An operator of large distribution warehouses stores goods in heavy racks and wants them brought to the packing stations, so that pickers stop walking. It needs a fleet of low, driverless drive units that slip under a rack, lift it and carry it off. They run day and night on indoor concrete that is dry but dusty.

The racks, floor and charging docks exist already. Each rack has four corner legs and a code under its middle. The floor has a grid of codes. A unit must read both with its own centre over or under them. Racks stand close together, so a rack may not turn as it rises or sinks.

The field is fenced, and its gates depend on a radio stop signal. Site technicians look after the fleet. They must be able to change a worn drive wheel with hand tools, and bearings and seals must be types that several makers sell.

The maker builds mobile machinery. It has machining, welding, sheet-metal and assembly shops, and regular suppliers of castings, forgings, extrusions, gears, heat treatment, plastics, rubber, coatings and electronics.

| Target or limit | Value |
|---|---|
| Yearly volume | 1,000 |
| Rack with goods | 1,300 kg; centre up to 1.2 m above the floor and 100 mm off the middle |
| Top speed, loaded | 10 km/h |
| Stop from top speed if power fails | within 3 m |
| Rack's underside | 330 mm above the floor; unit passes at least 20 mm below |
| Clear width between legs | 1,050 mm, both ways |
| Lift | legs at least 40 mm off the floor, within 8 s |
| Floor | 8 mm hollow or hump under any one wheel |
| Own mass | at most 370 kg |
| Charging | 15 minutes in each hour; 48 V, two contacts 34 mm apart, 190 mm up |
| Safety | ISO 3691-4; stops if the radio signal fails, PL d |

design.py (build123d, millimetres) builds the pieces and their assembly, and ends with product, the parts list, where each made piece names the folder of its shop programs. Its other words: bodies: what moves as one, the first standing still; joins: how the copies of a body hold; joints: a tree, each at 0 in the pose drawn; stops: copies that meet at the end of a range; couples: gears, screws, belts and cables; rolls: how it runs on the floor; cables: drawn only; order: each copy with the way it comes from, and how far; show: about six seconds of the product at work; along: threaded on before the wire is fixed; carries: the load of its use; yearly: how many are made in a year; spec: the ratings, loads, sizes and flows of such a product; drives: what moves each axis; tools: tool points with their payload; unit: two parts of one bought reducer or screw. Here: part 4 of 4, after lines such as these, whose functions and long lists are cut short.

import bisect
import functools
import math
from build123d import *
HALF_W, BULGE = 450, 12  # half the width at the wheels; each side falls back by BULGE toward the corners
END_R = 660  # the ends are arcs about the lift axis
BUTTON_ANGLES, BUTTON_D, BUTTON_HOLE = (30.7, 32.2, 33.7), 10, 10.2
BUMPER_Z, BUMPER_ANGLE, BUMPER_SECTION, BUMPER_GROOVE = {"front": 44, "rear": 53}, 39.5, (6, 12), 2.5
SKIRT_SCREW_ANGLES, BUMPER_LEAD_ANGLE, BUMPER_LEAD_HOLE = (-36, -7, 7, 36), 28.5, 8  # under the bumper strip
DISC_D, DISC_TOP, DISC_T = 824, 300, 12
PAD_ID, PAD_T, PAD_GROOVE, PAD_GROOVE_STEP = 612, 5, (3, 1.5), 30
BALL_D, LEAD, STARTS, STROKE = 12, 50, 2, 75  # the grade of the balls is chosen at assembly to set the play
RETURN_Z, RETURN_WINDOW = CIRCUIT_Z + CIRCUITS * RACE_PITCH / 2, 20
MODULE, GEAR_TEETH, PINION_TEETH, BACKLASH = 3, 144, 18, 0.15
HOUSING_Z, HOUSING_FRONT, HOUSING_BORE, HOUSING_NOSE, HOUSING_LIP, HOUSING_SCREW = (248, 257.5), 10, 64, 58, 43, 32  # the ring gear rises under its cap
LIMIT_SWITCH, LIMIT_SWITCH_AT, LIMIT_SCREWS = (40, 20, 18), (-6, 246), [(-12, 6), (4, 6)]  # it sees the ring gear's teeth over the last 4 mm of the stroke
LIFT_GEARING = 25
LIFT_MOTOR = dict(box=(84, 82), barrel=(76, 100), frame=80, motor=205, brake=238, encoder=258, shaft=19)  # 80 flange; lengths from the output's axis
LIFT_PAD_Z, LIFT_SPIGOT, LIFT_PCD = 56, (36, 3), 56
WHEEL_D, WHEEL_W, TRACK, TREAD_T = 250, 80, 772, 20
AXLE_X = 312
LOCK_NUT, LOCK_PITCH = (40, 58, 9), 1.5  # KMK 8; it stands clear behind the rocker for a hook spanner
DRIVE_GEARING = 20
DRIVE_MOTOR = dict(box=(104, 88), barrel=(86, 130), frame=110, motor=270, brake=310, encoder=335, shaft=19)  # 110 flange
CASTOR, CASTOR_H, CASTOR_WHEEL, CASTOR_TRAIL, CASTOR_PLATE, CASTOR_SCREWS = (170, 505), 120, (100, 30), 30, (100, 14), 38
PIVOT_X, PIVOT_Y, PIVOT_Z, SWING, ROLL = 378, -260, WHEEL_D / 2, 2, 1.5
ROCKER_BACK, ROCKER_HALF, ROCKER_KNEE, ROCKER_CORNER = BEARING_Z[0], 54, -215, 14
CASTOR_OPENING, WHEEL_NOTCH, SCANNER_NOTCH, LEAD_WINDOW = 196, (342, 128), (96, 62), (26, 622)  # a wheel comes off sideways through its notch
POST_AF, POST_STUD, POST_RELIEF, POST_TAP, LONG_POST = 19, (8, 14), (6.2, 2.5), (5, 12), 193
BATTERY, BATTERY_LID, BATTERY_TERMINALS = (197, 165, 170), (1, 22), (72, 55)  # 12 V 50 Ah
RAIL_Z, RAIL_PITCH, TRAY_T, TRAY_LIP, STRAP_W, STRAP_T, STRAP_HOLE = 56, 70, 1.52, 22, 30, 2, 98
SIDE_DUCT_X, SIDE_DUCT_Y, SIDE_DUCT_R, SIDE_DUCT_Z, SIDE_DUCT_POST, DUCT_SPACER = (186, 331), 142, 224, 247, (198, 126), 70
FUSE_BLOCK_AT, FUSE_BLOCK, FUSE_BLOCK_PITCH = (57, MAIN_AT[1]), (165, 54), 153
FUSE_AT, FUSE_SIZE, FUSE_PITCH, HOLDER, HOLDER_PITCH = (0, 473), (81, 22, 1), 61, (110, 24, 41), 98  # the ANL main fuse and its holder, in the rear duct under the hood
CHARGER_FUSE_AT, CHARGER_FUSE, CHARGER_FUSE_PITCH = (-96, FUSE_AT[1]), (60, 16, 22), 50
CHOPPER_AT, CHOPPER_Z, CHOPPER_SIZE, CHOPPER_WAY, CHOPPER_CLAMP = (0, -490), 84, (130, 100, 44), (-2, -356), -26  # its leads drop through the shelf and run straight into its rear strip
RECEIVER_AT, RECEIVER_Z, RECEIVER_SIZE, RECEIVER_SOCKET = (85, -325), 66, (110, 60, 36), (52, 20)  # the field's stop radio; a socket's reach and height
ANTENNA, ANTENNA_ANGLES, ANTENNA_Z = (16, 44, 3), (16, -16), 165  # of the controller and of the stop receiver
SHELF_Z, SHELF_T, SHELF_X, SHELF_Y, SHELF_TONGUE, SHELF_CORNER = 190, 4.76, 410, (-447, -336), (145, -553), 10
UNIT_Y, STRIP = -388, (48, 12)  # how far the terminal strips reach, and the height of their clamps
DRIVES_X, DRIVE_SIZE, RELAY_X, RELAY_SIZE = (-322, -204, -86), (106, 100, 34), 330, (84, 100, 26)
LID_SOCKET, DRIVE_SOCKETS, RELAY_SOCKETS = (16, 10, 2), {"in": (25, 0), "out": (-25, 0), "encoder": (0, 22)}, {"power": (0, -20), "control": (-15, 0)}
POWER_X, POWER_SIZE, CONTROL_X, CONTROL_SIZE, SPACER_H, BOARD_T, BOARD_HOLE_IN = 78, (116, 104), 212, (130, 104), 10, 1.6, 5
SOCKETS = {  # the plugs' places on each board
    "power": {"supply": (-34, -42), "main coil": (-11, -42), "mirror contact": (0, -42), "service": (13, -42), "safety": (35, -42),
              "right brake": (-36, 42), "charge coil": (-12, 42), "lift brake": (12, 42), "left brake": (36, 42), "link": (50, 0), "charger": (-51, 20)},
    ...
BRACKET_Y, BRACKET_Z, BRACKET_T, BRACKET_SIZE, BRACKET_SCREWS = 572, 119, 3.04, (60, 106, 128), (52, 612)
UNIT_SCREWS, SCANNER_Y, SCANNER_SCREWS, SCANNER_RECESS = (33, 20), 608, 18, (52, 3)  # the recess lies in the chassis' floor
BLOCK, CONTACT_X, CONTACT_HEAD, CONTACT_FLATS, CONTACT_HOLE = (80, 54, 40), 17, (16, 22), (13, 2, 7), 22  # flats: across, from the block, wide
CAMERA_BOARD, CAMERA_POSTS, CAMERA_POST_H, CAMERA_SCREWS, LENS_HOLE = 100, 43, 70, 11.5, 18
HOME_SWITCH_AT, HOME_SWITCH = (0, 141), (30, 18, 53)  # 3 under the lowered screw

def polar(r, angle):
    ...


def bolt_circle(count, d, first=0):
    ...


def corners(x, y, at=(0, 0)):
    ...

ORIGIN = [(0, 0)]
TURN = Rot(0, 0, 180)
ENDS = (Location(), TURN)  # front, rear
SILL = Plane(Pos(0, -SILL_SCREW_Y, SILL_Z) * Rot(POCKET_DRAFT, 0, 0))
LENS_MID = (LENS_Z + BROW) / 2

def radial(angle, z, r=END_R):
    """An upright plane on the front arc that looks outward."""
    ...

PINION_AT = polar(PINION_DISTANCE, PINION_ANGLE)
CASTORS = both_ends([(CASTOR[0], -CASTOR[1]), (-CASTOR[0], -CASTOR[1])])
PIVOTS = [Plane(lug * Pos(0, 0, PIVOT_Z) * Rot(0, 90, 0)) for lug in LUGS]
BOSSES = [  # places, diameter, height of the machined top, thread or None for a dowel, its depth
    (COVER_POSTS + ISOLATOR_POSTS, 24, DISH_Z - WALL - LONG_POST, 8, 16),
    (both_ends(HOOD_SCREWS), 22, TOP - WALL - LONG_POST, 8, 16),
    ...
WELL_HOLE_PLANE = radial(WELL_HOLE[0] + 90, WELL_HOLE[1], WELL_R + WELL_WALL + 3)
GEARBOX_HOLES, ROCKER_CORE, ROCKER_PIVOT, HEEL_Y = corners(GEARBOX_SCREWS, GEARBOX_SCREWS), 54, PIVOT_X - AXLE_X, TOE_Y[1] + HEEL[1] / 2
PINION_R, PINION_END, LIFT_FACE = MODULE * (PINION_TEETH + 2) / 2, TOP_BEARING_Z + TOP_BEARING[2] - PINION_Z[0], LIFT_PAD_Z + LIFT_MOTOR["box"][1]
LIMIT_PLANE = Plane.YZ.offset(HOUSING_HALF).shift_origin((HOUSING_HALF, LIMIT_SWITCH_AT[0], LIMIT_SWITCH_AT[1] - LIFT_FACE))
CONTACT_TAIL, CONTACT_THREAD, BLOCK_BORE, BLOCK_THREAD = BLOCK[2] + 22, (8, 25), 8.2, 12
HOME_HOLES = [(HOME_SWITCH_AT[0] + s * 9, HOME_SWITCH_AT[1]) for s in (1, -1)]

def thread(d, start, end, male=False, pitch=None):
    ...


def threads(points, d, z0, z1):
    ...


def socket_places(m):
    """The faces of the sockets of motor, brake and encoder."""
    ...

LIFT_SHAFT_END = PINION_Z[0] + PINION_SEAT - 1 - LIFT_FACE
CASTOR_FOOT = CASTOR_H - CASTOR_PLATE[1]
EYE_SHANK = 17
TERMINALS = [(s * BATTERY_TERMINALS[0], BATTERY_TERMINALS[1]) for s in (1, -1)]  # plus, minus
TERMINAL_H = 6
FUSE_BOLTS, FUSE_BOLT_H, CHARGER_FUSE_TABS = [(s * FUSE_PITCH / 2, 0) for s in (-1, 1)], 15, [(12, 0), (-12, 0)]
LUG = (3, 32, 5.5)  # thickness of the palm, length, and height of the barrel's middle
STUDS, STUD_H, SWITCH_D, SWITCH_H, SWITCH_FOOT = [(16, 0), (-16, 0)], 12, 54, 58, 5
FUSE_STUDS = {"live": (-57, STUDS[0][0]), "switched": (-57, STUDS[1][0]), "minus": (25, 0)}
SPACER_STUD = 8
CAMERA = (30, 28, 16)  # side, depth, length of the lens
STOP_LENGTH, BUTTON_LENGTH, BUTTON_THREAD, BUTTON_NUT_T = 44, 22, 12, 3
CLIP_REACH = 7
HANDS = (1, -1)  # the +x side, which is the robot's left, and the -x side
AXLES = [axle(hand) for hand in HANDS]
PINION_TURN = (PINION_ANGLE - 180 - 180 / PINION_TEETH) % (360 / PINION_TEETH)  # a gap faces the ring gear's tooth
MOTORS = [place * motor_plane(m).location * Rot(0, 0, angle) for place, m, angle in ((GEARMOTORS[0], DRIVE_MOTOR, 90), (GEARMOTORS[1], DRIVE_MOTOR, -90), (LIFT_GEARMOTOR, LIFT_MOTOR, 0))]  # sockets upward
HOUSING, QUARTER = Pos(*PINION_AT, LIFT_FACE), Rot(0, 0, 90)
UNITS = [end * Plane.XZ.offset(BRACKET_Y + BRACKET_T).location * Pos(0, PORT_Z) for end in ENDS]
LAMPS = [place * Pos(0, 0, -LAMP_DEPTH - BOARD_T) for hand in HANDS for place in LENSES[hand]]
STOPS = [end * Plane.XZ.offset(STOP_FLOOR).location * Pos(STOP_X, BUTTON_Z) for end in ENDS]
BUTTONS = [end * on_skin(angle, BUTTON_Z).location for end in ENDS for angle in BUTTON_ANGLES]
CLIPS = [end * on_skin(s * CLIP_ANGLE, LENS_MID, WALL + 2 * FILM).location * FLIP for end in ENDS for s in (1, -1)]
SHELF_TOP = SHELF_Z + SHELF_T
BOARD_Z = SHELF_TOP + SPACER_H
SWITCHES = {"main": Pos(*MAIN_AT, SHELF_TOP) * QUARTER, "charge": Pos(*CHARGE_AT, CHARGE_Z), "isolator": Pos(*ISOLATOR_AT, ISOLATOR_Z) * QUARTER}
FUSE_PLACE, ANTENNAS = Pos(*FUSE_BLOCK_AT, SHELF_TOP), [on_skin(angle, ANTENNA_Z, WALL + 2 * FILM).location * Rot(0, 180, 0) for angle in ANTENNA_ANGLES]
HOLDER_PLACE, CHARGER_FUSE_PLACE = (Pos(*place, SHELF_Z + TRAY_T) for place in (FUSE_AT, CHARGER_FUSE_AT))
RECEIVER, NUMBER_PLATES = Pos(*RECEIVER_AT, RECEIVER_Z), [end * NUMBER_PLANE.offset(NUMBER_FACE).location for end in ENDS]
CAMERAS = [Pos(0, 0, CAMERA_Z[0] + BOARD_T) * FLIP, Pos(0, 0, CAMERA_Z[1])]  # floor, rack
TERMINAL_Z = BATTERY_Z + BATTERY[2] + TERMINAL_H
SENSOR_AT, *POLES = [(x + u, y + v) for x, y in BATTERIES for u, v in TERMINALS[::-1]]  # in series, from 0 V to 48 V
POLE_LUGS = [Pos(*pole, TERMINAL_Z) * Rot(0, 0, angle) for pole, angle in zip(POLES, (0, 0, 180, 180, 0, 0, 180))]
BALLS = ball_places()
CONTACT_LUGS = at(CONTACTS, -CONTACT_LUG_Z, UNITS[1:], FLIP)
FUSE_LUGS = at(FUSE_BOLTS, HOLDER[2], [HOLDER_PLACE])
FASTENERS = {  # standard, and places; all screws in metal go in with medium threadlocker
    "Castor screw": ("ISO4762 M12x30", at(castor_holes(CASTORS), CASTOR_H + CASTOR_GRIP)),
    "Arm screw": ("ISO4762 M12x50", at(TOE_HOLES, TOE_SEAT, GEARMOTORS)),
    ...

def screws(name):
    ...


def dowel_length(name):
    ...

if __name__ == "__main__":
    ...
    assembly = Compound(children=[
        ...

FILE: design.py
        *screws("Shelf screw"),  # Shelf screw
        *screws("Scanner screw"),  # Scanner screw
        *screws("Bracket unit screw"),  # Bracket unit screw
        *screws("Contact washer"),  # Contact washer
        *screws("Contact nut"),  # Contact nut
        *screws("Sill screw"),  # Sill screw
        *screws("Sill nut"),  # Sill nut
        *screws("Bracket screw"),  # Bracket screw
        *screws("Lamp screw"),  # Lamp screw
        *screws("Plate screw"),  # Plate screw
        *screws("Panel screw"),  # Panel screw
        *screws("Wing screw"),  # Wing screw
        *screws("Skirt screw"),  # Skirt screw
        *screws("Cover screw"),  # Cover screw
        *screws("Duct screw"),  # Duct screw
        *screws("Hood screw"),  # Hood screw
        *screws("Disc screw"),  # Disc screw
        *screws("Ring screw"),  # Ring screw
    ])


# ---------------------------------------------------------------- harness
_ = None  # in a cable's way: this coordinate stays as it is
PLUS, MINUS, EARTH, MOTOR_LEAD, SIGNAL, SAFETY = (f"{colour} rubber" for colour in ("red", "black", "green", "orange", "grey", "yellow"))
LOW, MID, HIGH = 232, 242, 251  # three layers under the cover
ON_SIDE_DUCT, IN_REAR_DUCT = SIDE_DUCT_Z + TRAY_T + 4.7, SHELF_Z + TRAY_T + 4.7  # where the thickest cables lie


def cable(d, finish, *way, start="frame"):
    """Straight runs from corner to corner, joined by bends of 3.5 diameters' radius where there is room; the first bend moves with the body that it starts on."""
    points = [Vector(way[0])]
    for step in way[1:]:
        points.append(Vector(*(old if new is None else new for old, new in zip(points[-1], step))))
    runs = [b - a for a, b in zip(points, points[1:])]
    halves = [0, *(math.tan(math.radians(a.get_angle(b)) / 2) for a, b in zip(runs, runs[1:])), 0]
    through = [(points[0], runs[0])]
    for k in range(1, len(runs)):
        a, b = runs[k - 1].normalized(), runs[k].normalized()
        reach = halves[k] * min(3.5 * d, *((runs[j].length - 0.5) / (halves[j] + halves[j + 1]) for j in (k - 1, k)))
        bend = Edge.make_tangent_arc(points[k] - a * reach, a, points[k] + b * reach)
        through += [(bend @ f, bend % f) for f in (0, 0.5, 1)]
    through.append((points[-1], runs[-1]))
    return {"d": d, "finish": finish, "through": [[start if k < 4 else "frame", [round(v, 2) for v in point], [round(v, 4) for v in along.normalized()]] for k, (point, along) in enumerate(through)]}


def spot(place, x=0, y=0, z=0):
    return tuple((place * Pos(x, y, z)).position)


def plug(name, socket):
    x, y = SOCKETS[name][socket]
    return {"power": POWER_X, "control": CONTROL_X}[name] + x, UNIT_Y + y, BOARD_Z + BOARD_T


def down_to(end, z):
    return (*end[:2], z), end


def clamp(unit_x, x, side, tier=0):
    """A clamp in the front (-1) or rear (1) terminal strip of a drive or the relay."""
    return unit_x + x, UNIT_Y + side * STRIP[0], SHELF_TOP + STRIP[1] + 4 * tier


def from_side(end, y):
    return (end[0], y, end[2]), end


def stud(switch, k, x=0, y=0):
    """A stud's tip, or its side that looks along x or y."""
    along = (SWITCH_H + STUD_H / (2 if x or y else 1)) * (-1 if switch == "isolator" else 1)
    return tuple(Vector(spot(SWITCHES[switch], *STUDS[k], along)) + Vector(5 * x, 5 * y))


def coil(switch, above=0):
    """Where the leads of a contactor's coil leave it; those of its mirror contact leave `above` them."""
    return spot(SWITCHES[switch], SWITCH_D / 2, 0, SWITCH_H / 2 + above)


def drive_plug(k, socket):
    return spot(Pos(DRIVES_X[k], UNIT_Y, SHELF_TOP), *DRIVE_SOCKETS[socket], DRIVE_SIZE[2] + LID_SOCKET[2])


def relay_plug(socket):
    return spot(Pos(RELAY_X, UNIT_Y, SHELF_TOP), *RELAY_SOCKETS[socket], RELAY_SIZE[2] + LID_SOCKET[2])


def feed(name, x=0, y=0):
    """That side of a stud of the fuse block which looks along x or y."""
    return spot(FUSE_PLACE, FUSE_STUDS[name][0] + 5 * x, FUSE_STUDS[name][1] + 5 * y, SWITCH_H + STUD_H / 2)


def fused(x, z):
    """A clamp in the fuse block's back."""
    return x, FUSE_BLOCK_AT[1] + FUSE_BLOCK[1] / 2, z


def cores(d):
    """How far the three phases of a motor lie from the middle one."""
    return [k * (d + 0.5) for k in (-1, 0, 1)]


LUG_ENDS, FUSE_ENDS, CONTACT_ENDS = ([spot(place, 0, -LUG[1], LUG[2]) for place in lugs] for lugs in (POLE_LUGS, FUSE_LUGS, CONTACT_LUGS))
LEFT_MOTOR, RIGHT_MOTOR, LIFT_SOCKETS = ([spot(place, *at) for at in socket_places(m)] for place, m in zip(MOTORS, (DRIVE_MOTOR, DRIVE_MOTOR, LIFT_MOTOR)))
CHARGER_TABS = [spot(CHARGER_FUSE_PLACE, *tab, CHARGER_FUSE[2] + TERMINAL_H) for tab in CHARGER_FUSE_TABS]
RECEIVER_PLUGS = [spot(RECEIVER, way * RECEIVER_SOCKET[0], 0, RECEIVER_SOCKET[1]) for way in (1, -1)]
SHUNT = Pos(SENSOR_AT[0], SENSOR_AT[1] - 31, TERMINAL_Z + 17)
FEED_Z, CLAMP_Z = feed("live")[2], SHELF_TOP + STRIP[1]

POWER_CABLES = [
    *(cable(9, PLUS, a, (_, min(a[1], b[1]) - 34, _), (b[0], _, _), b) for a, b in (LUG_ENDS[:2], LUG_ENDS[4:6])),
    *(cable(9, PLUS, a, (_, a[1] + 10, _), *from_side(b, b[1] - 10)) for a, b in zip(LUG_ENDS[2:4], FUSE_ENDS)),
    cable(9, PLUS, LUG_ENDS[6], (_, 386, _), (_, _, 150), *down_to(stud("isolator", 1), 150)),
    cable(9, PLUS, stud("isolator", 0), (_, _, 135), (228, 458, _), (_, 442, IN_REAR_DUCT), (-230, _, _), *down_to(stud("charge", 0), IN_REAR_DUCT)),
    cable(9, PLUS, stud("charge", 0, y=-1), (_, 382, _), (_, _, ON_SIDE_DUCT), (-246, 190, _), (_, -300, _), (_, -360, FEED_Z), (_, stud("main", 0)[1], _), stud("main", 0, x=-1)),
    *(cable(9, PLUS, stud("main", k, x=1), feed(name, x=-1)) for k, name in enumerate(("live", "switched"))),
    cable(9, MINUS, spot(SHUNT, 0, -13), (_, 240, _), (-258, 150, ON_SIDE_DUCT), (_, -300, _), (_, -360, FEED_Z), (_, -497, _), (-195, -560, _), (feed("minus")[0], _, _), feed("minus", y=-1)),
    *(cable(7, colour, fused(10 * k - 2, CLAMP_Z + 4 * tier), (_, 7.5 * k - 473, _), *from_side(clamp(x, 8 * tier, -1, tier), 7.5 * k - 473)) for k, x in enumerate(DRIVES_X) for colour, tier in ((PLUS, 1), (MINUS, -1))),
    *(cable(7, colour, fused(CHOPPER_WAY[0] + x, 234), (_, CHOPPER_WAY[1], _), (_, _, 174), *from_side((CHOPPER_CLAMP + x, CHOPPER_AT[1] + STRIP[0], CHOPPER_Z + STRIP[1]), CHOPPER_WAY[1]))
      for colour, x in ((PLUS, -3.7), (MINUS, 3.7))),
    *(cable(4, colour, fused(plug("power", "supply")[0] + x, 236), (_, plug("power", "supply")[1], _), (_, _, BOARD_Z + BOARD_T + 11)) for colour, x in ((PLUS, -5), (PLUS, 0), (MINUS, 5))),
    cable(9, PLUS, CONTACT_ENDS[0], (_, _, 254), (-140, 464, _), (-335, _, _), *down_to(stud("charge", 1), 254)),
    cable(9, MINUS, CONTACT_ENDS[1], (_, _, 266), (-90, 510, _), (-190, 425, _), (-300, _, _), (SENSOR_AT[0], 385, _), (_, 330, spot(SHUNT)[2]), spot(SHUNT, 0, 13)),
    cable(3, PLUS, spot(UNITS[1], CONTACT_X, 0, BLOCK[2] - CONTACT_TAIL), (_, 535, _), (-60, 505, 234), *down_to(CHARGER_TABS[0], 234)),
    cable(3, PLUS, CHARGER_TABS[1], (_, _, 234), (-200, 440, _), (-235, 405, HIGH + 4), (_, -300, _), (plug("power", "charger")[0], _, _), *down_to(plug("power", "charger"), HIGH + 4)),
    cable(3, SAFETY, coil("main", 20), (_, -474, _), (plug("power", "mirror contact")[0], _, _), *down_to(plug("power", "mirror contact"), coil("main", 20)[2])),
    cable(4, SIGNAL, coil("main"), (_, -478, _), (plug("power", "main coil")[0], _, _), *down_to(plug("power", "main coil"), coil("main")[2])),
    cable(4, SIGNAL, coil("charge"), (-300, _, _), (_, 400, 120), (_, _, 170), (-235, _, 210), (_, _, HIGH), (_, -300, _), (plug("power", "charge coil")[0], _, _), *down_to(plug("power", "charge coil"), HIGH)),
]

MOTOR_CABLES = [  # the leads of the wheel drives flex by 2 to 3 mm with their rockers
    *(cable(7, MOTOR_LEAD, (RIGHT_MOTOR[0][0], RIGHT_MOTOR[0][1] + u, RIGHT_MOTOR[0][2]), (_, _, 222), (DRIVES_X[0] - 25 - u, _, CLAMP_Z), clamp(DRIVES_X[0], -25 - u, 1), start="right rocker") for u in cores(7)),
    *(cable(7, MOTOR_LEAD, (LEFT_MOTOR[0][0], LEFT_MOTOR[0][1] + u, LEFT_MOTOR[0][2]), (_, _, 218), (100, _, _), (0, u - 292, CLAMP_Z), (DRIVES_X[1] - 20 - u, _, _), clamp(DRIVES_X[1], -20 - u, 1), start="left rocker") for u in cores(7)),
    *(cable(5, MOTOR_LEAD, (LIFT_SOCKETS[0][0] + u, *LIFT_SOCKETS[0][1:]), (_, _, 180), (_, -312.5 - u, _), (DRIVES_X[2] - 25 + u, _, CLAMP_Z), clamp(DRIVES_X[2], -25 + u, 1)) for u in cores(5)),
    cable(5, SIGNAL, RIGHT_MOTOR[2], (_, _, 248), *down_to(drive_plug(0, "encoder"), 248), start="right rocker"),
    cable(5, SIGNAL, LEFT_MOTOR[2], (_, _, 238), (-130, _, _), *down_to(drive_plug(1, "encoder"), 248), start="left rocker"),
    cable(5, SIGNAL, LIFT_SOCKETS[2], (_, _, 196), (_, -324.4, _), (DRIVES_X[2] + 10, _, CLAMP_Z), clamp(DRIVES_X[2], 10, 1)),
    cable(4, SIGNAL, RIGHT_MOTOR[1], (_, _, 230), (plug("power", "right brake")[0], _, _), *down_to(plug("power", "right brake"), 230), start="right rocker"),
    cable(4, SIGNAL, LEFT_MOTOR[1], (_, _, 230), (plug("power", "left brake")[0], _, _), *down_to(plug("power", "left brake"), 230), start="left rocker"),
    cable(4, SIGNAL, LIFT_SOCKETS[1], (_, _, 230), (plug("power", "lift brake")[0], -280, _), *down_to(plug("power", "lift brake"), 230)),
    cable(5, SAFETY, plug("control", "drives"), (_, _, 262), *down_to(drive_plug(2, "in"), 262)),
    *(cable(5, SAFETY, drive_plug(k + 1, "out"), (_, _, 248), *down_to(drive_plug(k, "in"), 248)) for k in (0, 1)),
]


def into_well(socket, lane, *rest):
    """From the controller, down between the lift motor and the ring gear and through the chassis' well."""
    start, outside, inside = plug("control", socket), *(spot(WELL_HOLE_PLANE.location, 4.6 * lane, 0, z) for z in (46, -74))
    return cable(4, SIGNAL, start, (_, _, HIGH), (_, -260, _), (*outside[:2], _), outside, inside, *rest)


def lamp_plug(k, socket, z=0):
    return spot(LAMPS[k], *SOCKETS["lamp"][socket], -z)


def button_tail(k, x, y, z=0):
    return spot(BUTTONS[k], x, y, -BUTTON_LENGTH - z)


def stop_tail(k, z=0):
    return spot(STOPS[k], 0, 0, -STOP_LENGTH - z)


def bumper_lead(k):
    place = ENDS[k] * radial(BUMPER_LEAD_ANGLE, list(BUMPER_Z.values())[k]).location
    return spot(place), spot(place, 0, 0, LEAD_WINDOW[1] - END_R - 2), (_, _, 146)


def camera_plug(k, socket, z=0):
    return spot(CAMERAS[k], *SOCKETS["camera"][socket], -z)


SIGNAL_CABLES = [
    cable(4, SIGNAL, plug("power", "link"), (_, _, LOW), *down_to(plug("control", "link"), LOW)),
    cable(5, SAFETY, plug("power", "safety"), (_, _, 268), *down_to(relay_plug("power"), 268)),
    cable(5, SAFETY, plug("control", "safety"), (_, _, MID), *down_to(relay_plug("control"), MID)),
    into_well("floor camera", -1, (_, _, 130), camera_plug(0, "in", 22.4), camera_plug(0, "in")),
    into_well("rack camera", 0, (_, _, 154), camera_plug(1, "in", 23.6), camera_plug(1, "in")),
    into_well("home switch", 1, (100, -40, 66), (_, 60, _), (50, HOME_SWITCH_AT[1], _), (HOME_SWITCH[0] / 2, _, _)),
    *(cable(3, SIGNAL, camera_plug(k, "out"), camera_plug(k, "out", 16), spot(CAMERAS[k], -CAMERA[0] / 2, 0, -16)) for k in (0, 1)),
    cable(3, SIGNAL, spot(HOUSING * LIMIT_PLANE.location, -LIMIT_SWITCH[0] / 2, -1, LIMIT_SWITCH[2] / 2), (_, -310, _), (plug("control", "limit switch")[0], _, _), *down_to(plug("control", "limit switch"), LIMIT_SWITCH_AT[1] - 1)),
    cable(3, SIGNAL, spot(SHUNT, 12, 0, 5), (_, _, 268), (-229, 340, _), (_, 290, HIGH), (_, -294, _), (plug("control", "battery sensor")[0], _, _), *down_to(plug("control", "battery sensor"), HIGH)),
    cable(2, MINUS, spot(ANTENNAS[0], 0, 0, ANTENNA[2]), spot(ANTENNAS[0], 0, 0, 20), (223, -540, 226), (_, -410, _), *down_to(plug("control", "antenna"), 226)),
    cable(2, MINUS, spot(ANTENNAS[1], 0, 0, ANTENNA[2]), spot(ANTENNAS[1], 0, 0, 20), (-95, -580, 184), (_, RECEIVER_AT[1], _), (_, _, RECEIVER_PLUGS[1][2]), RECEIVER_PLUGS[1]),
    cable(4, SAFETY, RECEIVER_PLUGS[0], (190, _, _), (_, -365, 184), (RELAY_X, _, _), (_, -465, 178), *from_side(clamp(RELAY_X, 0, -1), -465)),
    cable(3, EARTH, spot(TURN * SILL.location, 0, 0, -10), spot(TURN * SILL.location, 0, 0, -22), (BRACKET_SCREWS[0] - 20, BRACKET_SCREWS[1], BRACKET_Z + 6), (BRACKET_SCREWS[0] - 5, _, _)),
    cable(4, SIGNAL, (25, 18 - SCANNER_Y, 102), (71, _, _), (_, _, LOW + 2), (145, _, _), (plug("control", "scanner")[0], -480, _), *down_to(plug("control", "scanner"), LOW + 2)),
    cable(4, SIGNAL, spot(UNITS[0], 20, BLOCK[1] / 2, 20), (_, _, MID), (160, _, _), (plug("control", "obstacle sensor")[0], -480, _), *down_to(plug("control", "obstacle sensor"), MID)),
    cable(4, SIGNAL, lamp_plug(0, "in"), lamp_plug(0, "in", 25), (_, -456, _), (plug("control", "front lamps")[0] + 30, _, _), *down_to(plug("control", "front lamps"), LENS_MID)),
    cable(4, SIGNAL, lamp_plug(3, "out"), lamp_plug(3, "out", 25), (270, 530, 262), (229, 490, _), (_, 410, _), (_, 370, HIGH), (_, -250, _), *down_to(plug("control", "rear lamps"), HIGH)),

    *(cable(4, SIGNAL, lamp_plug(k, "out"), lamp_plug(k, "out", 22), *(spot(CLIPS[2 * k + j], x, 0, CLIP_REACH) for j in (0, 1) for x in (16, -16)), lamp_plug(k + 2, "in", 22), lamp_plug(k + 2, "in")) for k in (0, 1)),
    *(cable(2, colour, button_tail(k, 1.5, y), button_tail(k, 1.5, y, 10), button_tail(k + 1, -1.5, y, 10), button_tail(k + 1, -1.5, y)) for k in (1, 4) for colour, y in ((SIGNAL, 1.5), (MINUS, -1.5))),
    cable(3, SIGNAL, button_tail(2, 2, 0), button_tail(2, 2, 0, 40), (_, _, 228), (300, -450, _), *down_to(plug("control", "front buttons"), 228)),
    cable(3, SIGNAL, button_tail(5, 2, 0), button_tail(5, 2, 0, 40), (-300, 448.5, _), (-220, _, IN_REAR_DUCT - 3), (150, _, _), (200, _, HIGH), (235, _, _), (_, -250, _), *down_to(plug("control", "rear buttons"), HIGH)),
    cable(4, SAFETY, stop_tail(0), stop_tail(0, 15), (RELAY_X - 15, _, _), *from_side(clamp(RELAY_X, -15, -1), -470)),
    cable(3, SAFETY, *bumper_lead(0), (RELAY_X + 15, -492, _), *from_side(clamp(RELAY_X, 15, -1), -492)),
    cable(4, SAFETY, stop_tail(1), stop_tail(1, 15), (-240, _, _), (-200, 452.2, IN_REAR_DUCT - 2), (150, _, _), (200, _, HIGH), (241, _, _), (_, -240, _), (RELAY_X - 10, -290, _), *from_side(clamp(RELAY_X, -10, 1), -318)),
    cable(3, SAFETY, *bumper_lead(1), (-250, _, 190), (-195, 456, IN_REAR_DUCT - 3), (150, _, _), (200, _, HIGH), (247, _, _), (_, -232, _), (RELAY_X + 10, -290, _), *from_side(clamp(RELAY_X, 10, 1), -318)),
    cable(3, SAFETY, button_tail(0, 0, 0), button_tail(0, 0, 0, 20), (RELAY_X + 24, -500, CLAMP_Z), clamp(RELAY_X, 24, -1)),
    cable(3, SAFETY, button_tail(3, 0, 0), button_tail(3, 0, 0, 25), (-280, 515, 205), (-235, 512, _), (-190, 459.2, IN_REAR_DUCT - 3), (150, _, _), (200, _, HIGH + 4), (247, _, _), (_, -224, _), (RELAY_X + 24, -285, _),
          *from_side(clamp(RELAY_X, 24, 1), -318)),
]


# ---------------------------------------------------------------- product
def named(piece, *numbers):
    return [f"{piece}-{k}" for k in numbers]


def share(piece, part=1, parts=1, count=None):
    """The copies of a piece that belong to one of several like groups."""
    each = (count or len(FASTENERS[piece][1])) // parts
    return named(piece, *range((part - 1) * each + 1, part * each + 1))


def pins(joint, k=1):
    return [f"{joint} dowel-{k}", f"{joint} diamond pin-{k}"]


def put(names, way=None, travel=320, **words):
    return {"put": [names] if isinstance(names, str) else names, **({"from": list(way), "travel": travel} if way else {}), **words}


def made(name, material, finish, **words):
    return {name: {"folder": name.lower().replace(" ", "_"), "material": material, "finish": finish, **words}}


def bought(name, what, finish, grams, material="steel", **words):
    return {name: {"bought": what, "finish": finish, "material": material, "grams": grams, **words}}


def outward(place):
    return tuple(Plane(place).z_dir)


UP, DOWN, FORE, AFT = (0, 0, 1), (0, 0, -1), (0, -1, 0), (0, 1, 0)
ORANGE, BLACK, GRAPHITE, RED = "#f5821f plastic", "#26262a plastic", "#6e6e72 paint", "#a82828 plastic"
WHEEL_GEARMOTOR = "gearmotor: 48 V 1.5 kW brushless servo motor, 4500 rpm at most, 8 N m 24 V brake, 2500 line encoder, 20:1 planetary and bevel gearbox"
LIFT_GEARMOTOR_NAME = "gearmotor: 48 V 750 W brushless servo motor, 3 N m 24 V brake, multi-turn absolute encoder, 25:1 planetary and bevel gearbox"
CASTOR_NAME, BEARING_NAME = "twin-wheel swivel castor 100 x 30, polyurethane, 650 kg", "tapered roller bearing 32008 X, 40 x 68 x 19"
WHEEL_NAME = "drive wheel 250 x 80, 20 mm of cast polyurethane bonded to an iron centre, 1500 kg, bored to order"
TOP_BEARING_NAME, PIVOT_BEARING_NAME = "sealed ball bearing 6807-2RS, 35 x 47 x 7", "maintenance-free spherical plain bearing GE 25 UK, 25 x 42 x 20"
POST_THREAD = [thread(POST_STUD[0], (0, 0, -POST_RELIEF[1]), (0, 0, -POST_STUD[1]), True)]
GEARMOTOR_PARTS = ("gearbox", "output", "motor", "rotor", "brake", "encoder")
PINNED = {"Nut": "Chassis-1", "Hub": "Lift screw-1", "Gear": "Gear drum-1"}  # the joints that a dowel and a diamond pin locate, and what these are pressed into

PIECES = {
    **made("Chassis", "aluminium A356", "aluminium", threads=[t for points, _, top, size, depth in BOSSES[:4] for t in threads(points, size, top, top - depth)]),
    **made("Left arm", "aluminium A356", "aluminium"),
    **made("Right arm", "aluminium A356", "aluminium"),
    **made("Pivot pin", "steel C45", "steel"),
    **made("Rocker", "ductile iron", "dark grey paint"),
    **made("Castor beam", "aluminium A356", "aluminium"),
    **made("Stop pad", "rubber NBR", "black rubber"),
    **made("Spindle", "alloy steel 42CrMo4", "steel"),
    **made("Pinion", "steel C45", "blackened steel"),
    **made("Pinion housing", "aluminium 6061-T6", "aluminium"),
    **made("Lift nut", "bearing steel 100Cr6", "steel"),
    **made("Ball return", "acetal (POM)", "white plastic"),
    **made("Lift screw", "bearing steel 100Cr6", "steel"),
    **made("Wiper", "felt", "grey felt"),
    **made("Retainer", "mild steel S235", "zinc steel"),
    **made("Gear drum", "aluminium A356", "aluminium"),
    **made("Ring gear", "steel C45", "blackened steel"),
    **made("Disc", "aluminium A356", GRAPHITE),
    **made("Pad", "rubber NBR", "#55555a rubber"),
    **made("Inner ring", "aluminium 5052-H32", GRAPHITE),
    **made("Belly plate", "mild steel S235", "zinc steel"),
    **made("Floor pane", "acrylic", "clear"),
    **made("Rack pane", "acrylic", "clear"),
    **made("Battery tray", "galvanised steel DX51D", "zinc steel"),
    **made("Battery strap", "mild steel S235", "zinc steel"),
    **made("Strap pad", "foam", "black foam"),
    **made("Cable duct", "galvanised steel DX51D", "zinc steel"),
    **made("Side duct", "galvanised steel DX51D", "zinc steel"),
    **made("Short post", "aluminium 6061-T6", "aluminium", threads=POST_THREAD),
    **made("Long post", "aluminium 6061-T6", "aluminium", threads=POST_THREAD),
    **made("Shelf", "aluminium 5052-H32", "aluminium"),
    **made("End bracket", "aluminium 5052-H32", "aluminium"),
    **made("Charge block", "acetal (POM)", BLACK),
    **made("Charge contact", "copper", "nickel"),
    **made("Control board", "FR4", "green plastic"),
    **made("Power board", "FR4", "green plastic"),
    **made("Lamp board", "FR4", "white plastic"),
    **made("Camera board", "FR4", "black plastic"),
    **made("Front panel", "ABS", BLACK),
    **made("Rear panel", "ABS", BLACK),
    **made("Sensor pane", "acrylic", "#2b2a2f plastic"),
    **made("Number plate", "aluminium 5052-H32", "#46464e paint"),
    **made("Panel cleat", "aluminium 5052-H32", "aluminium"),
    **made("Right lens", "PC", "#a9b0b4 plastic"),
    **made("Left lens", "PC", "#a9b0b4 plastic"),
    **made("Front skirt", "aluminium 5052-H32", "#c9cacd paint"),
    **made("Rear skirt", "aluminium 5052-H32", "#c9cacd paint"),
    **made("Wing cleat", "aluminium 5052-H32", "#c9cacd paint"),
    **made("Hem cleat", "aluminium 5052-H32", "aluminium"),
    **made("Dish", "ABS", ORANGE),
    **made("Side cover", "ABS", ORANGE),
    **made("Hood", "ABS", ORANGE),
    **bought("Castor plate", CASTOR_NAME, "zinc steel", 750, threads=threads(corners(CASTOR_SCREWS, CASTOR_SCREWS), 12, CASTOR_H, CASTOR_FOOT)),
    **bought("Castor fork", CASTOR_NAME, "zinc steel", 1050),
    **bought("Castor wheels", CASTOR_NAME, RED, 1900),
    **bought("Eye bolt", "lifting eye bolt DIN 580 M10", "zinc steel", 100, threads=[thread(10, (0, 0, 0), (0, 0, -EYE_SHANK), True)]),
    **bought("Wheel core", WHEEL_NAME, "dark grey paint", 5500, "cast iron"),
    **bought("Tread", WHEEL_NAME, RED, 1400, "polyurethane"),
    **bought("Top bearing outer ring", TOP_BEARING_NAME, "steel", 20),
    **bought("Top bearing inner ring", TOP_BEARING_NAME, "steel", 9),
    **bought("Pivot bearing outer ring", PIVOT_BEARING_NAME, "steel", 58),
    **bought("Pivot bearing inner ring", PIVOT_BEARING_NAME, "steel", 62),
    **bought("Grease nipple", "grease nipple DIN 71412 A M6", "zinc steel", 3, threads=[thread(6, (0, 0, 0), (0, 0, -5.5), True)]),
    **bought("Bearing cup", BEARING_NAME, "steel", 75),
    **bought("Bearing cone", BEARING_NAME, "steel", 200),
    **bought("Lip seal", "radial shaft seal 50 x 68 x 8, NBR", "black rubber", 20, "rubber NBR"),
    **bought("Lock nut", "bearing nut KMK 8, M40 x 1.5, with a locking insert and its set screw", "steel", 85, threads=[thread(LOCK_NUT[0], (0, 0, 0), (0, 0, LOCK_NUT[2]), pitch=LOCK_PITCH)]),
    **bought("Spindle key", "parallel key DIN 6885 A 8 x 7 x 50", "steel", 21),
    **bought("Pinion key", "parallel key DIN 6885 A 6 x 6 x 36", "steel", 10),
    **bought("Pinion washer", "shaft end washer 6.4 x 25 x 3", "zinc steel", 11),
    **bought("Drive gearbox", WHEEL_GEARMOTOR, "#3c5a78 paint", 6000, threads=threads(GEARBOX_HOLES, 8, ROCKER_BACK, ROCKER_BACK - 16)),
    **bought("Drive output", WHEEL_GEARMOTOR, "steel", 920),
    **bought("Drive motor", WHEEL_GEARMOTOR, "black paint", 5200),
    **bought("Drive rotor", WHEEL_GEARMOTOR, "steel", 2900),
    **bought("Drive brake", WHEEL_GEARMOTOR, "dark grey paint", 1500),
    **bought("Drive encoder", WHEEL_GEARMOTOR, "red plastic", 250, "aluminium"),
    **bought("Lift gearbox", LIFT_GEARMOTOR_NAME, "#3c5a78 paint", 2600, threads=threads(bolt_circle(4, LIFT_PCD, 45), 8, -LIFT_MOTOR["box"][1], 13 - LIFT_MOTOR["box"][1]) + threads(corners(HOUSING_SCREW, HOUSING_SCREW), 8, 0, -22)),
    **bought("Lift output", LIFT_GEARMOTOR_NAME, "steel", 770, threads=threads(ORIGIN, 6, LIFT_SHAFT_END, LIFT_SHAFT_END - 16)),
    **bought("Lift motor", LIFT_GEARMOTOR_NAME, "black paint", 1900),
    **bought("Lift rotor", LIFT_GEARMOTOR_NAME, "steel", 1300),
    **bought("Lift brake", LIFT_GEARMOTOR_NAME, "dark grey paint", 700),
    **bought("Lift encoder", LIFT_GEARMOTOR_NAME, "red plastic", 150, "aluminium"),
    "Ball": {"bought": f"BALL {BALL_D}"},
    **{f"{joint} diamond pin": {"bought": f"diamond locating pin 8 x {dowel_length(joint + ' dowel')}, hardened and ground, shank p6", "finish": "steel", "material": "steel", "grams": grams}
       for joint, grams in (("Arm", 6.5), ("Nut", 6.5), ("Gear", 7.5), ("Hub", 10.5))},
    **bought("Camera spacer", "hexagon spacer M4 x 70, male and female", "zinc steel", 22, threads=[thread(4, (0, 0, 0), (0, 0, -5), True), thread(4, (0, 0, CAMERA_POST_H), (0, 0, CAMERA_POST_H - 8))]),
    **bought("Board spacer", "hexagon spacer M3 x 10, male and female", "brass", 2, "brass", threads=[thread(3, (0, 0, 0), (0, 0, -4), True), thread(3, (0, 0, SPACER_H), (0, 0, SPACER_H - 6.5))]),
    **bought("Duct spacer", "hexagon spacer M5 x 70, male and female", "zinc steel", 32, threads=[thread(5, (0, 0, 0), (0, 0, -SPACER_STUD), True), thread(5, (0, 0, DUCT_SPACER), (0, 0, DUCT_SPACER - 9.5))]),
    **bought("Grommet", "push-in cable grommet for a 22 mm hole", "black rubber", 4, "rubber EPDM"),
    **bought("Cable clip", "self-adhesive cable clip for 4 to 5 mm", "white plastic", 1, "PA6"),
    **bought("Camera", "code reading camera 5 V 2 W with lens", "black paint", 70, "aluminium", threads=threads(corners(CAMERA_SCREWS, CAMERA_SCREWS), 3, 0, -6)),
    **bought("Home switch", "inductive proximity sensor 24 V, range 5 mm", "yellow plastic", 45, "PBT", threads=threads([(x, 0) for x, _ in HOME_HOLES], 4, 0, 9)),
    **bought("Limit switch", "inductive proximity sensor 24 V, flush, range 8 mm", "yellow plastic", 30, "PBT"),
    **bought("Antenna", "self-adhesive 2.4 GHz antenna with its lead", "black plastic", 4, "ABS"),
    **bought("Battery", "sealed lead-acid battery 12 V 50 Ah with thin pure lead plates, for fast charging at 1 C", "#44474b plastic", 15000, "ABS", threads=threads(TERMINALS, 6, BATTERY[2] + TERMINAL_H, BATTERY[2] - 8)),
    **bought("Battery sensor", "battery sensor: 250 A shunt, voltage and pole temperature, 24 V, CAN", "black plastic", 110, "copper"),
    **bought("Main fuse", "bolt-down ANL fuse 80 V 150 A", "red plastic", 30, "copper"),
    **bought("Fuse holder", "ANL fuse holder 80 V 200 A with two M8 studs", "black plastic", 140, "PA6", threads=[thread(8, (x, y, HOLDER[2]), (x, y, HOLDER[2] + FUSE_BOLT_H), True) for x, y in FUSE_BOLTS]),
    **bought("Fuse lug", "tubular cable lug 25 mm2, M8", "tin", 12, "copper"),
    **bought("Charger fuse", "blade fuse 80 V 5 A in a screw-down holder", "black plastic", 22, "PA6"),
    **bought("Fuse block", "fuse block 80 V 200 A with a minus bar: one live way of 5 A, switched ways of 60, 60, 30, 60 and 5 A", "black plastic", 520, "PA6"),
    **bought("Brake chopper", "brake chopper with resistor for a 48 V bus, switches at 60 V, 4 kW for 3 s", "#2f6db0 paint", 900, "aluminium"),
    **bought("Contact lug", "tubular cable lug 25 mm2, M8", "tin", 12, "copper"),
    **bought("Cable lug", "tubular cable lug 25 mm2, M6", "tin", 12, "copper"),
    **bought("Isolator", "battery isolator switch 48 V 200 A", "red plastic", 300, "PA6"),
    **bought("Contactor", "contactor 48 V 200 A with a mirror contact, coil 24 V 2 W", "black plastic", 430, "PA6"),
    **bought("Servo drive", "servo drive 48 V, 40 A rated, 100 A peak, CAN, safe torque off", "#2f6db0 paint", 480, "aluminium"),
    **bought("Safety relay", "safety relay 24 V 3 W: five two-channel inputs, monitored reset, feedback input, four pulse-tested outputs", "yellow plastic", 220, "PA6"),
    **bought("Stop receiver", "safety radio stop receiver 24 V 2 W, PL d, two contacts that open when its signal fails, and a start contact", "yellow plastic", 200, "PA6"),
    **bought("Laser scanner", "laser scanner 24 V 4 W, 10 m", "black plastic", 130, "PC", threads=threads([(s * SCANNER_SCREWS, 0) for s in (1, -1)], 3, 0, -7)),
    **bought("Obstacle sensor", "infrared time-of-flight obstacle sensor 24 V 5 W", "black paint", 260, "aluminium", threads=threads(corners(*UNIT_SCREWS), 4, 0, 12)),
    **bought("Stop button", "emergency stop button 22 mm, two contacts 24 V 3 A", "#d02030 plastic", 30, "PA6", threads=[thread(22, (0, 0, 0), (0, 0, -16), True, 1)]),
    **bought("Panel nut", "ring nut M22 x 1", "black plastic", 3, "PA6", threads=[thread(22, (0, 0, 0), (0, 0, 6), pitch=1)]),
    **bought("Push button", "lit push button 10 mm, 24 V", "white plastic", 4, "PC", threads=[thread(BUTTON_D, (0, 0, 0), (0, 0, -BUTTON_THREAD), True, 0.75)]),
    **bought("Button nut", "panel nut M10 x 0.75", "brass", 2, "brass", threads=[thread(BUTTON_D, (0, 0, 0), (0, 0, BUTTON_NUT_T), pitch=0.75)]),
    **bought("Bumper strip", "self-adhesive safety edge 12 x 6, 910 long, 24 V", "black rubber", 70, "rubber EPDM"),
    **{name: {"bought": standard} for name, (standard, _) in FASTENERS.items()},
}

SIDES = ("left", "right")
BODIES = {
    "frame": ["Chassis-1"],
    **{f"{side} rocker": [f"{side.title()} arm-1", *(f"{piece}-{k}" for piece in ("Rocker", "Lip seal", "Drive gearbox", "Drive motor", "Drive brake", "Drive encoder", "Castor plate", "Eye bolt")),
                          *named("Bearing cup", k, k + 2), *share("Pivot bearing outer ring", k, 3, 6), *share("Gearbox screw", k, 2), *share("Arm screw", k, 2), *pins("Arm", k), *share("Castor screw", k, 4)]
       for k, side in enumerate(SIDES, 1)},
    "beam": ["Castor beam-1", *named("Castor plate", 3, 4), *named("Eye bolt", 3, 4), *share("Pivot bearing outer ring", 3, 3, 6), *share("Castor screw", 2, 2)],
    **{f"{side} wheel": [*(f"{piece}-{k}" for piece in ("Spindle", "Wheel core", "Tread", "Lock nut", "Spindle key", "Drive output")), *named("Bearing cone", k, k + 2), *share("Wheel screw", k, 2)]
       for k, side in enumerate(SIDES, 1)},
    **{f"{side} rotor": [f"Drive rotor-{k}"] for k, side in enumerate(SIDES, 1)},
    "disc": ["Lift screw-1", "Gear drum-1", "Ring gear-1", "Disc-1", "Pad-1", "Pad-2", "Inner ring-1", "Rack pane-1", "Grease nipple-1",
             *pins("Hub"), *pins("Gear"), *share("Gear screw"), *share("Disc screw"), *share("Ring screw")],
    "pinion": ["Pinion-1", "Lift output-1", "Pinion key-1", "Pinion washer-1", "Pinion screw-1", "Top bearing inner ring-1"],
    "lift rotor": ["Lift rotor-1"],
    **{f"castor {k}": [f"Castor fork-{k}"] for k in range(1, 5)},
    **{f"castor wheels {k}": [f"Castor wheels-{k}"] for k in range(1, 5)},
}

LIFT_RANGE = 360 * STROKE / LEAD  # under a rack the wheels spin the body back by as much, so that the disc keeps its heading
JOINTS = [
    *({"name": f"{side} rocker", "type": "hinge", "on": "frame", "moves": f"{side} rocker", "at": [hand * PIVOT_X, PIVOT_Y, PIVOT_Z], "axis": [1, 0, 0], "range": [-SWING, SWING]} for side, hand in zip(SIDES, HANDS)),
    {"name": "beam", "type": "hinge", "on": "frame", "moves": "beam", "at": [0, CASTOR[1], PIVOT_Z], "axis": AFT, "range": [-ROLL, ROLL]},
    *({"name": f"{side} wheel", "type": "hinge", "on": f"{side} rocker", "moves": f"{side} wheel", "at": [hand * TRACK / 2, 0, WHEEL_D / 2], "axis": [1, 0, 0]} for side, hand in zip(SIDES, HANDS)),
    *({"name": f"{side} rotor", "type": "hinge", "on": f"{side} rocker", "moves": f"{side} rotor", "at": [hand * (AXLE_X - DRIVE_MOTOR["box"][1] / 2), -200, WHEEL_D / 2], "axis": FORE} for side, hand in zip(SIDES, HANDS)),
    {"name": "lift", "type": "screw", "on": "frame", "moves": "disc", "at": [0, 0, RETURN_Z], "axis": UP, "pitch": LEAD, "range": [0, LIFT_RANGE]},
    {"name": "pinion", "type": "hinge", "on": "frame", "moves": "pinion", "at": [*PINION_AT, LIFT_FACE], "axis": UP},
    {"name": "lift rotor", "type": "hinge", "on": "frame", "moves": "lift rotor", "at": [PINION_AT[0] + 150, PINION_AT[1], LIFT_FACE - LIFT_MOTOR["box"][1] / 2], "axis": [1, 0, 0]},
    *({"name": f"castor {k}", "type": "hinge", "on": ("left rocker", "right rocker", "beam", "beam")[k - 1], "moves": f"castor {k}", "at": [x, y, CASTOR_FOOT], "axis": UP} for k, (x, y) in enumerate(CASTORS, 1)),
    *({"name": f"castor wheels {k}", "type": "hinge", "on": f"castor {k}", "moves": f"castor wheels {k}", "at": [x, y + CASTOR_TRAIL, CASTOR_WHEEL[0] / 2], "axis": [1, 0, 0]} for k, (x, y) in enumerate(CASTORS, 1)),
]

PANELS, SKIRTS, HUBS = ("Front panel-1", "Rear panel-1"), ("Front skirt-1", "Rear skirt-1"), ("Rocker-1", "Rocker-2", "Castor beam-1")
JOINS = [
    *([part, f"Rocker-{k}", "press"] for k in (1, 2) for part in (f"Lip seal-{k}", *pins("Arm", k))),
    *([ring, hub, "press"] for k, hub in enumerate(HUBS, 1) for ring in share("Pivot bearing outer ring", k, 3, 6)),
    *([f"{ring}-{k}", f"{seat}-{2 - k % 2}", "press"] for ring, seat in (("Bearing cup", "Rocker"), ("Bearing cone", "Spindle")) for k in range(1, 5)),
    ["Top bearing inner ring-1", "Pinion-1", "press"], ["Top bearing outer ring-1", "Pinion housing-1", "press"],
    *([pin, "Chassis-1", "press"] for pin in share("Hem pin")),
    *([pin, seat, "press"] for joint, seat in PINNED.items() for pin in pins(joint)),
    *([pad, "Chassis-1", "glue"] for pad in share("Stop pad", count=6)),
    ["Floor pane-1", "Belly plate-1", "glue"], ["Rack pane-1", "Disc-1", "glue"],
    *([pad, "Disc-1", "glue"] for pad in named("Pad", 1, 2)),
    *([part, f"Side cover-{k}", "glue"] for k in (1, 2) for part in (f"Dish-{k}", *share("Hem cleat", k, 2, 4))),
    *([f"Strap pad-{k}", f"Battery strap-{k}", "glue"] for k in range(1, 5)),
    ["Grommet-1", "Chassis-1", "press"], ["Grommet-2", "Shelf-1", "press"],
    *([part, PANELS[0], "glue"] for part in ("Sensor pane-1", "Antenna-1", "Antenna-2")),
    *([part, PANELS[k - 1], "glue"] for k in (1, 2) for part in (*share("Panel cleat", k, 2, 8), *share("Cable clip", k, 2, 4), f"Right lens-{k}", f"Left lens-{k}", f"Number plate-{k}")),
    *([cleat, SKIRTS[k - 1], "weld"] for k in (1, 2) for cleat in share("Wing cleat", k, 2, 8)),  # spot welds
    *([f"Bumper strip-{k}", SKIRTS[k - 1], "glue"] for k in (1, 2)),
]


def castor_steps(*castors):
    return [step for k in castors for step in (put([f"Castor {part}-{k}" for part in ("plate", "fork", "wheels")], DOWN, 40), put(share("Castor screw", k, 4), UP, 80), put(f"Eye bolt-{k}", UP, 60))]


def pivot_steps(k):
    """A bearing is pressed into the hub from each side."""
    return [put([f"Pivot bearing {ring} ring-{j}" for ring in ("outer", "inner")], PIVOTS[k - 1].z_dir * s, 60) for j, s in ((2 * k - 1, 1), (2 * k, -1))]


def drive_steps(k):
    """The spindle is pressed into the outer bearing while a sleeve backs its cone through the empty inner seat. The inner bearing follows, with the spindle's end on the anvil and the rocker propped."""
    out = outward(AXLES[k - 1])
    back = [-v for v in out]
    return {"group": f"drive {k}", "steps": [
        put(f"Rocker-{k}"), *pivot_steps(k), put(pins("Arm", k), back, 30), put([f"Bearing cup-{k + 2}", f"Bearing cone-{k + 2}"], out, 50), put(f"Lip seal-{k}", out, 30), put(f"Spindle-{k}", out, 170),
        put([f"Bearing cup-{k}", f"Bearing cone-{k}"], back, 130), put(f"Lock nut-{k}", back, 110), put(f"Spindle key-{k}", UP, 90), put([f"Drive {part}-{k}" for part in GEARMOTOR_PARTS], back, 110),
        put(share("Gearbox screw", k, 2), out, 120), put(f"{SIDES[k - 1].title()} arm-1", back, 130), put(share("Arm screw", k, 2), out, 120), *castor_steps(k)]}


def wheel_steps(k):
    """A wheel comes off its pilot, is raised past the skirts' tips and leaves sideways."""
    hand = HANDS[k - 1]
    return [put([f"Wheel core-{k}", f"Tread-{k}"], path=[[10 * hand, 0, 0], [0, 0, 15], [100 * hand, 0, 0]]), put(share("Wheel screw", k, 2), (hand, 0, 0), 70)]


def ball_steps(sector=18):
    """The balls are set into the nut's races in grease, a short row at a time; a loading sleeve keeps them there until the screw pushes it out."""
    return [put([f"Ball-{k}" for k, (angle, _) in enumerate(BALLS, 1) if first <= angle < first + sector], path=[[*polar(-40, first + sector / 2), 0], [0, 0, 110]]) for first in range(0, 360, sector)]


def end_steps(k):
    way, inward = (FORE, AFT)[k - 1], (AFT, FORE)[k - 1]
    lenses = [step for name, j in ((f"Right lens-{k}", k), (f"Left lens-{k}", k + 2)) for back in [[-v for v in outward(LAMPS[j - 1])]]
              for step in (put(name, inward, 200), put(f"Lamp board-{j}", back, 200), put(share("Lamp screw", j, 4), back, 200))]
    buttons = [put(f"{piece}-{j}", [s * v for v in outward(BUTTONS[j - 1])], 160) for j in range(3 * k - 2, 3 * k + 1) for piece, s in (("Push button", 1), ("Button nut", -1))]
    middle = [put(["Sensor pane-1", "Antenna-1", "Antenna-2"], inward, 180)] if k == 1 else [put("Sill screw-1", path=[[14 * v for v in outward(TURN * SILL.location)], [0, 60, 0]]), put("Sill nut-1", [-v for v in outward(TURN * SILL.location)], 80)]
    return [{"group": f"panel {k}", "steps": [put(PANELS[k - 1]), *middle, put(share("Panel cleat", k, 2, 8) + share("Cable clip", k, 2, 4), inward, 180), *lenses,
                                              put(f"Stop button-{k}", way, 160), put(f"Panel nut-{k}", inward, 80), *buttons,
                                              *(put(f"{piece}-{k}", outward(NUMBER_PLATES[k - 1]), 160) for piece in ("Number plate", "Plate screw"))]},
            put(f"@panel {k}", path=[[0, 0, 3], [200 * v for v in way]]), put(share("Panel screw", k, 2), UP),
            {"group": f"skirt {k}", "steps": [put(SKIRTS[k - 1]), put(share("Wing cleat", k, 2, 8), UP, 60)]},
            put(f"@skirt {k}", UP), put(share("Wing screw", k, 2), UP), *(put(f"Skirt screw-{j}", outward(place), 160) for j, place in enumerate(FASTENERS["Skirt screw"][1], 1) if place.position.Y * way[1] > 0),
            put(f"Bumper strip-{k}", way, 180)]


ORDER = [
    put("Chassis-1"), put(share("Hem pin") + pins("Nut"), UP), put(share("Stop pad", count=6), UP),
    put("Grommet-1", path=[[30 * v for v in WELL_HOLE_PLANE.z_dir], [0, 0, 120]]),
    {"group": "beam", "steps": [put("Castor beam-1"), *pivot_steps(3), *castor_steps(3, 4)]}, put("@beam", UP), put("Pivot pin-3", AFT, 210),
    *(step for k, hand in enumerate(HANDS, 1) for step in (drive_steps(k), put(f"@drive {k}", UP), put(f"Pivot pin-{k}", (hand, 0, 0), 130))),
    put(share("Pin set screw"), UP),
    {"group": "lift drive", "steps": [put([f"Lift {part}-1" for part in GEARMOTOR_PARTS]), put("Pinion key-1", (*polar(1, PINION_TURN), 0), 300)]},
    put("@lift drive", UP), put(share("Lift gearbox screw"), DOWN, 80),
    {"group": "lift", "steps": [
        put("Lift nut-1"), *(step for k, s in ((1, 1), (2, -1)) for step in (put(f"Ball return-{k}", (s, 0, 0), 40), put(share("Return screw", k, 2), (s, 0, 0), 40))), *ball_steps(),
        put("Lift screw-1", UP, 175, lead=LEAD, at=[0, 0, 0]), put("Wiper-1", UP, 25, lead=LEAD, at=[0, 0, 0]), put("Retainer-1", UP, 40), put(share("Retainer screw"), UP, 40), put(pins("Hub"), UP, 40),
        put("Gear drum-1", UP, 130), put(pins("Gear"), DOWN, 110), put("Ring gear-1", DOWN, 100), put(share("Gear screw"), DOWN, 110)]},
    put("@lift", UP), put(share("Nut screw"), DOWN, 160),
    # Top bearing and pinion are pressed in on the bench, with an anvil under the inner ring; the pinion then slides onto the gearbox's shaft and into mesh.
    {"group": "housing", "steps": [put("Pinion housing-1"), put(["Top bearing outer ring-1", "Top bearing inner ring-1"], UP, 40), put("Pinion-1", DOWN, 130),
                                   put("Limit switch-1", (1, 0, 0), 30), put(share("Limit switch screw"), (1, 0, 0), 40)]},
    put("@housing", UP), put(share("Housing screw"), UP), put("Pinion washer-1", UP), put("Pinion screw-1", UP),
    {"group": "cameras", "steps": [
        put("Belly plate-1"), put(["Floor pane-1", "Home switch-1"], UP, 60), put(share("Home switch screw"), DOWN, 30), put(named("Camera spacer", 1, 2, 3, 4), UP, 80),
        *(step for k, way, back in ((1, DOWN, UP), (2, UP, DOWN)) for step in (
            {"group": f"camera {k}", "steps": [put(f"Camera board-{k}"), put(f"Camera-{k}", back, 40), put(share("Camera screw", k, 2), way, 40)]},
            put(f"@camera {k}", UP, 80), put(named("Camera spacer", 5, 6, 7, 8) if k == 1 else share("Camera board screw"), UP, 80)))]},
    put("@cameras", DOWN, 200), put(share("Belly screw"), DOWN, 40),
    put(["Brake chopper-1", "Stop receiver-1", "Contactor-2"], UP), put(share("Chopper screw") + share("Receiver screw") + share("Switch screw", 1, 2), UP),
    *(put(named(piece, 1, 2, 3, 4), UP) for piece in ("Battery tray", "Battery")),
    *(step for k in range(1, 5) for step in ({"group": f"strap {k}", "steps": [put(f"Battery strap-{k}"), put(f"Strap pad-{k}", DOWN, 190)]}, put(f"@strap {k}", UP))),
    put(share("Strap screw"), UP), put(["Battery sensor-1", *share("Cable lug", count=len(POLES))], UP), put(share("Terminal screw"), UP),
    put(share("Short post", count=9), UP), put(share("Long post", count=10), UP), put(share("Duct spacer", count=4), UP), put(["Side duct-1", "Side duct-2", "Isolator-1"], UP),
    {"group": "rear duct", "steps": [put("Cable duct-1"), put(["Fuse holder-1", "Charger fuse-1"], UP, 30), put(share("Holder screw"), UP, 70), put(share("Holder nut"), DOWN, 30)]},
    put("@rear duct", UP), put(share("Duct screw") + share("Switch screw", 2, 2), UP),
    put(named("Fuse lug", 1, 2), UP), put("Main fuse-1", UP), put(share("Fuse washer"), UP), put(share("Fuse nut"), UP),
    {"group": "electronics", "steps": [put("Shelf-1"), put([*named("Servo drive", 1, 2, 3), "Safety relay-1", "Contactor-1", "Fuse block-1", "Grommet-2"], UP, 100), put(share("Unit screw") + share("Tongue screw"), UP, 100),
                                       put(share("Board spacer", count=8), UP, 100), put(["Power board-1", "Control board-1"], UP, 100), put(share("Board screw"), UP, 100)]},
    put("@electronics", UP), put(share("Shelf screw"), UP),
    {"group": "sensors", "steps": [put("End bracket-1"), put("Laser scanner-1", DOWN, 30), put(share("Scanner screw"), UP, 130), put("Obstacle sensor-1", FORE, 80), put(share("Bracket unit screw", 1, 2), AFT, 40)]},
    {"group": "contacts", "steps": [put("Charge block-1"), put(named("Charge contact", 1, 2), AFT, 80), put(share("Contact washer"), FORE, 40), put(share("Contact nut", 1, 2), FORE, 40)]},
    {"group": "charging port", "steps": [put("End bracket-2"), put("@contacts", AFT, 90), put(share("Bracket unit screw", 2, 2), FORE, 40), put(named("Contact lug", 1, 2), FORE, 40),
                                         put(share("Contact nut", 2, 2), FORE, 40)]},
    put("@sensors", UP), put("@charging port", UP), put(share("Bracket screw"), UP),
    *end_steps(1), *end_steps(2), *wheel_steps(1), *wheel_steps(2),
    # For service the hoods lift off, which frees isolator, main fuse, charger fuse, fuse block, service socket and eye bolts.
    # With the disc raised, on the charger's power if the pack is dead, each side cover lifts off its pins after two screws.
    *(step for k, hand in enumerate(HANDS, 1) for step in (
        {"group": f"cover {k}", "steps": [put(f"Side cover-{k}"), put(share("Hem cleat", k, 2, 4), (-hand, 0, 0), 240), put(f"Dish-{k}", path=[[0, 0, -30], [-200 * hand, 0, 0]])]},
        put(f"@cover {k}", path=[[0, 0, 14], [470 * hand, 0, 0]]))),
    put(share("Cover screw"), UP), put(named("Hood", 1, 2), UP), put(share("Hood screw"), UP),
    {"group": "disc", "steps": [put("Disc-1"), put("Rack pane-1", DOWN, 30), put(["Grease nipple-1", *named("Pad", 1, 2)], UP, 40)]},
    put("@disc", UP), put(share("Disc screw"), UP), put("Inner ring-1", UP), put(share("Ring screw"), UP),
]

product = {
    "name": "Heavy warehouse drive unit",
    "yearly": 1000,
    "pieces": PIECES,
    "bodies": BODIES,
    "joins": JOINS,
    "joints": JOINTS,
    "couples": [
        *({"follows": f"{side} rotor", "drive": f"{side} wheel", "ratio": hand * DRIVE_GEARING, "between": [f"Drive rotor-{k}", f"Drive output-{k}"], "unit": True} for k, (side, hand) in enumerate(zip(SIDES, HANDS), 1)),
        {"follows": "pinion", "drive": "lift", "ratio": -GEAR_TEETH / PINION_TEETH, "between": ["Pinion-1", "Ring gear-1"]},
        {"follows": "lift rotor", "drive": "pinion", "ratio": LIFT_GEARING, "between": ["Lift rotor-1", "Lift output-1"], "unit": True},
    ],
    "stops": [*({"joint": f"{side} rocker", "at": angle, "between": [f"Rocker-{k}", f"Stop pad-{pad}"]} for k, side in enumerate(SIDES, 1) for angle, pad in ((-SWING, k), (SWING, k + 2))),
              *({"joint": "beam", "at": angle, "between": ["Castor beam-1", f"Stop pad-{pad}"]} for angle, pad in ((ROLL, 5), (-ROLL, 6)))],
    "drives": [  # motor torque x gearing x 0.9 for each gearbox; the peaks are what the drives' current limits allow, and under a rack the controller ramps at 1 m/s2
        *({"joint": f"{side} wheel", "by": [f"Drive motor-{k}", f"Drive rotor-{k}"], "rated": 86, "peak": 215, "speed": 1275, "brake": True} for k, side in enumerate(SIDES, 1)),
        {"joint": "lift", "by": ["Lift motor-1", "Lift rotor-1"], "rated": 400, "peak": 600, "speed": 90, "brake": True},
    ],
    "tools": [{"on": "Disc-1", "at": [0, 0, DISC_TOP + PAD_T], "payload_kg": 1300}],
    "carries": [{"on": ["Pad-1", "Pad-2"], "newtons": 12750}],
    "rolls": {"along": FORE, "wheels": [*([f"{side} wheel", f"Tread-{k}"] for k, side in enumerate(SIDES, 1)), *([f"castor wheels {k}", f"Castor wheels-{k}"] for k in range(1, 5))]},
    # 48 V: four batteries in series with the 150 A fuse in their middle, isolator and main contactor feed the fuse block through 25 mm2: 80 A rated, 190 A for a second.
    #   From it each drive has its own fused pair of 10 mm2 (60, 60 and 30 A), and so has the brake chopper, which burns above 60 V what a full battery can't take.
    #   The power board has two ways of 5 A: one ahead of the main contactor, and one through which it precharges the drives while the stop circuit is whole, and measures their bus.
    #   The charge contactor joins the two contacts to the battery, 50 A. The battery sensor reports current, voltage and temperature, and the controller opens that contactor at their limits.
    #   A 5 A lead from the plus contact feeds the power board through a diode, so the charger starts a run-down robot, which then closes that contactor.
    # 24 V, 4 A at most and 3 A in use, from the power board: three brakes (0.5 A each) and two contactor coils on its five outputs; safety relay, stop receiver, control board, sensors, switches, buttons and lamps.
    #   The outer push button of each end switches it on and the controller holds it on, until that button is pressed again, it has stood idle for half an hour or the pack falls to 42 V; off, it draws under 1 mA.
    #   A 24 V pack on its service socket lifts the brakes of a dead robot, which then rolls by hand; the four eye bolts take a tow line or a hoist.
    # 5 V, 2 A, from the control board: both cameras with their lamps, 0.65 A each. 3.3 V, 1 A, likewise: its processor, radio, gyro and bus drivers.
    # Drive 1 runs the right wheel, drive 2 the left and drive 3 the lift, each by three orange phases (10 mm2, the lift's 4 mm2) and a grey encoder lead; the yellow chain is their CAN bus and enable line.
    # Obstacle sensor and battery sensor are on CAN too; the scanner has one RS-485 line and the cameras another. Home switch and limit switch end the lift's stroke.
    #   Each trips a few mm early, and the lift creeps from there to the encoder's end position.
    # Both stop buttons, both bumper strips and the stop receiver go to the safety relay in two channels. The robot works in a fenced field, whose gates unlock only after its transmitter has stopped all robots.
    #   The relay takes both enable lines from the drives and drops two force-guided relays in series on the power board, which feed the brakes, the precharge and the main contactor.
    #   It starts again only on a pulse at its reset input, and only if the break contacts of those two and the main contactor's mirror contact have closed its feedback loop.
    #   The inner push button of each end and the receiver's start contact lie in parallel on that input. The transmitter's start key, outside the locked gates, pulses that contact.
    "cables": [*POWER_CABLES, *MOTOR_CABLES, *SIGNAL_CABLES],
    "order": ORDER,
    "show": [
        {"light": True, "move": {"roll": 700}, "seconds": 1.5},
        {"move": {"lift": LIFT_RANGE}, "seconds": 3},
        {"move": {"roll": 0}, "seconds": 1.5},
    ],
    "spec": {"grams": 330000, "size": [2 * HALF_W, 2 * (END_R + BUMPER_SECTION[0]), DISC_TOP + PAD_T], "volts": 48},
}
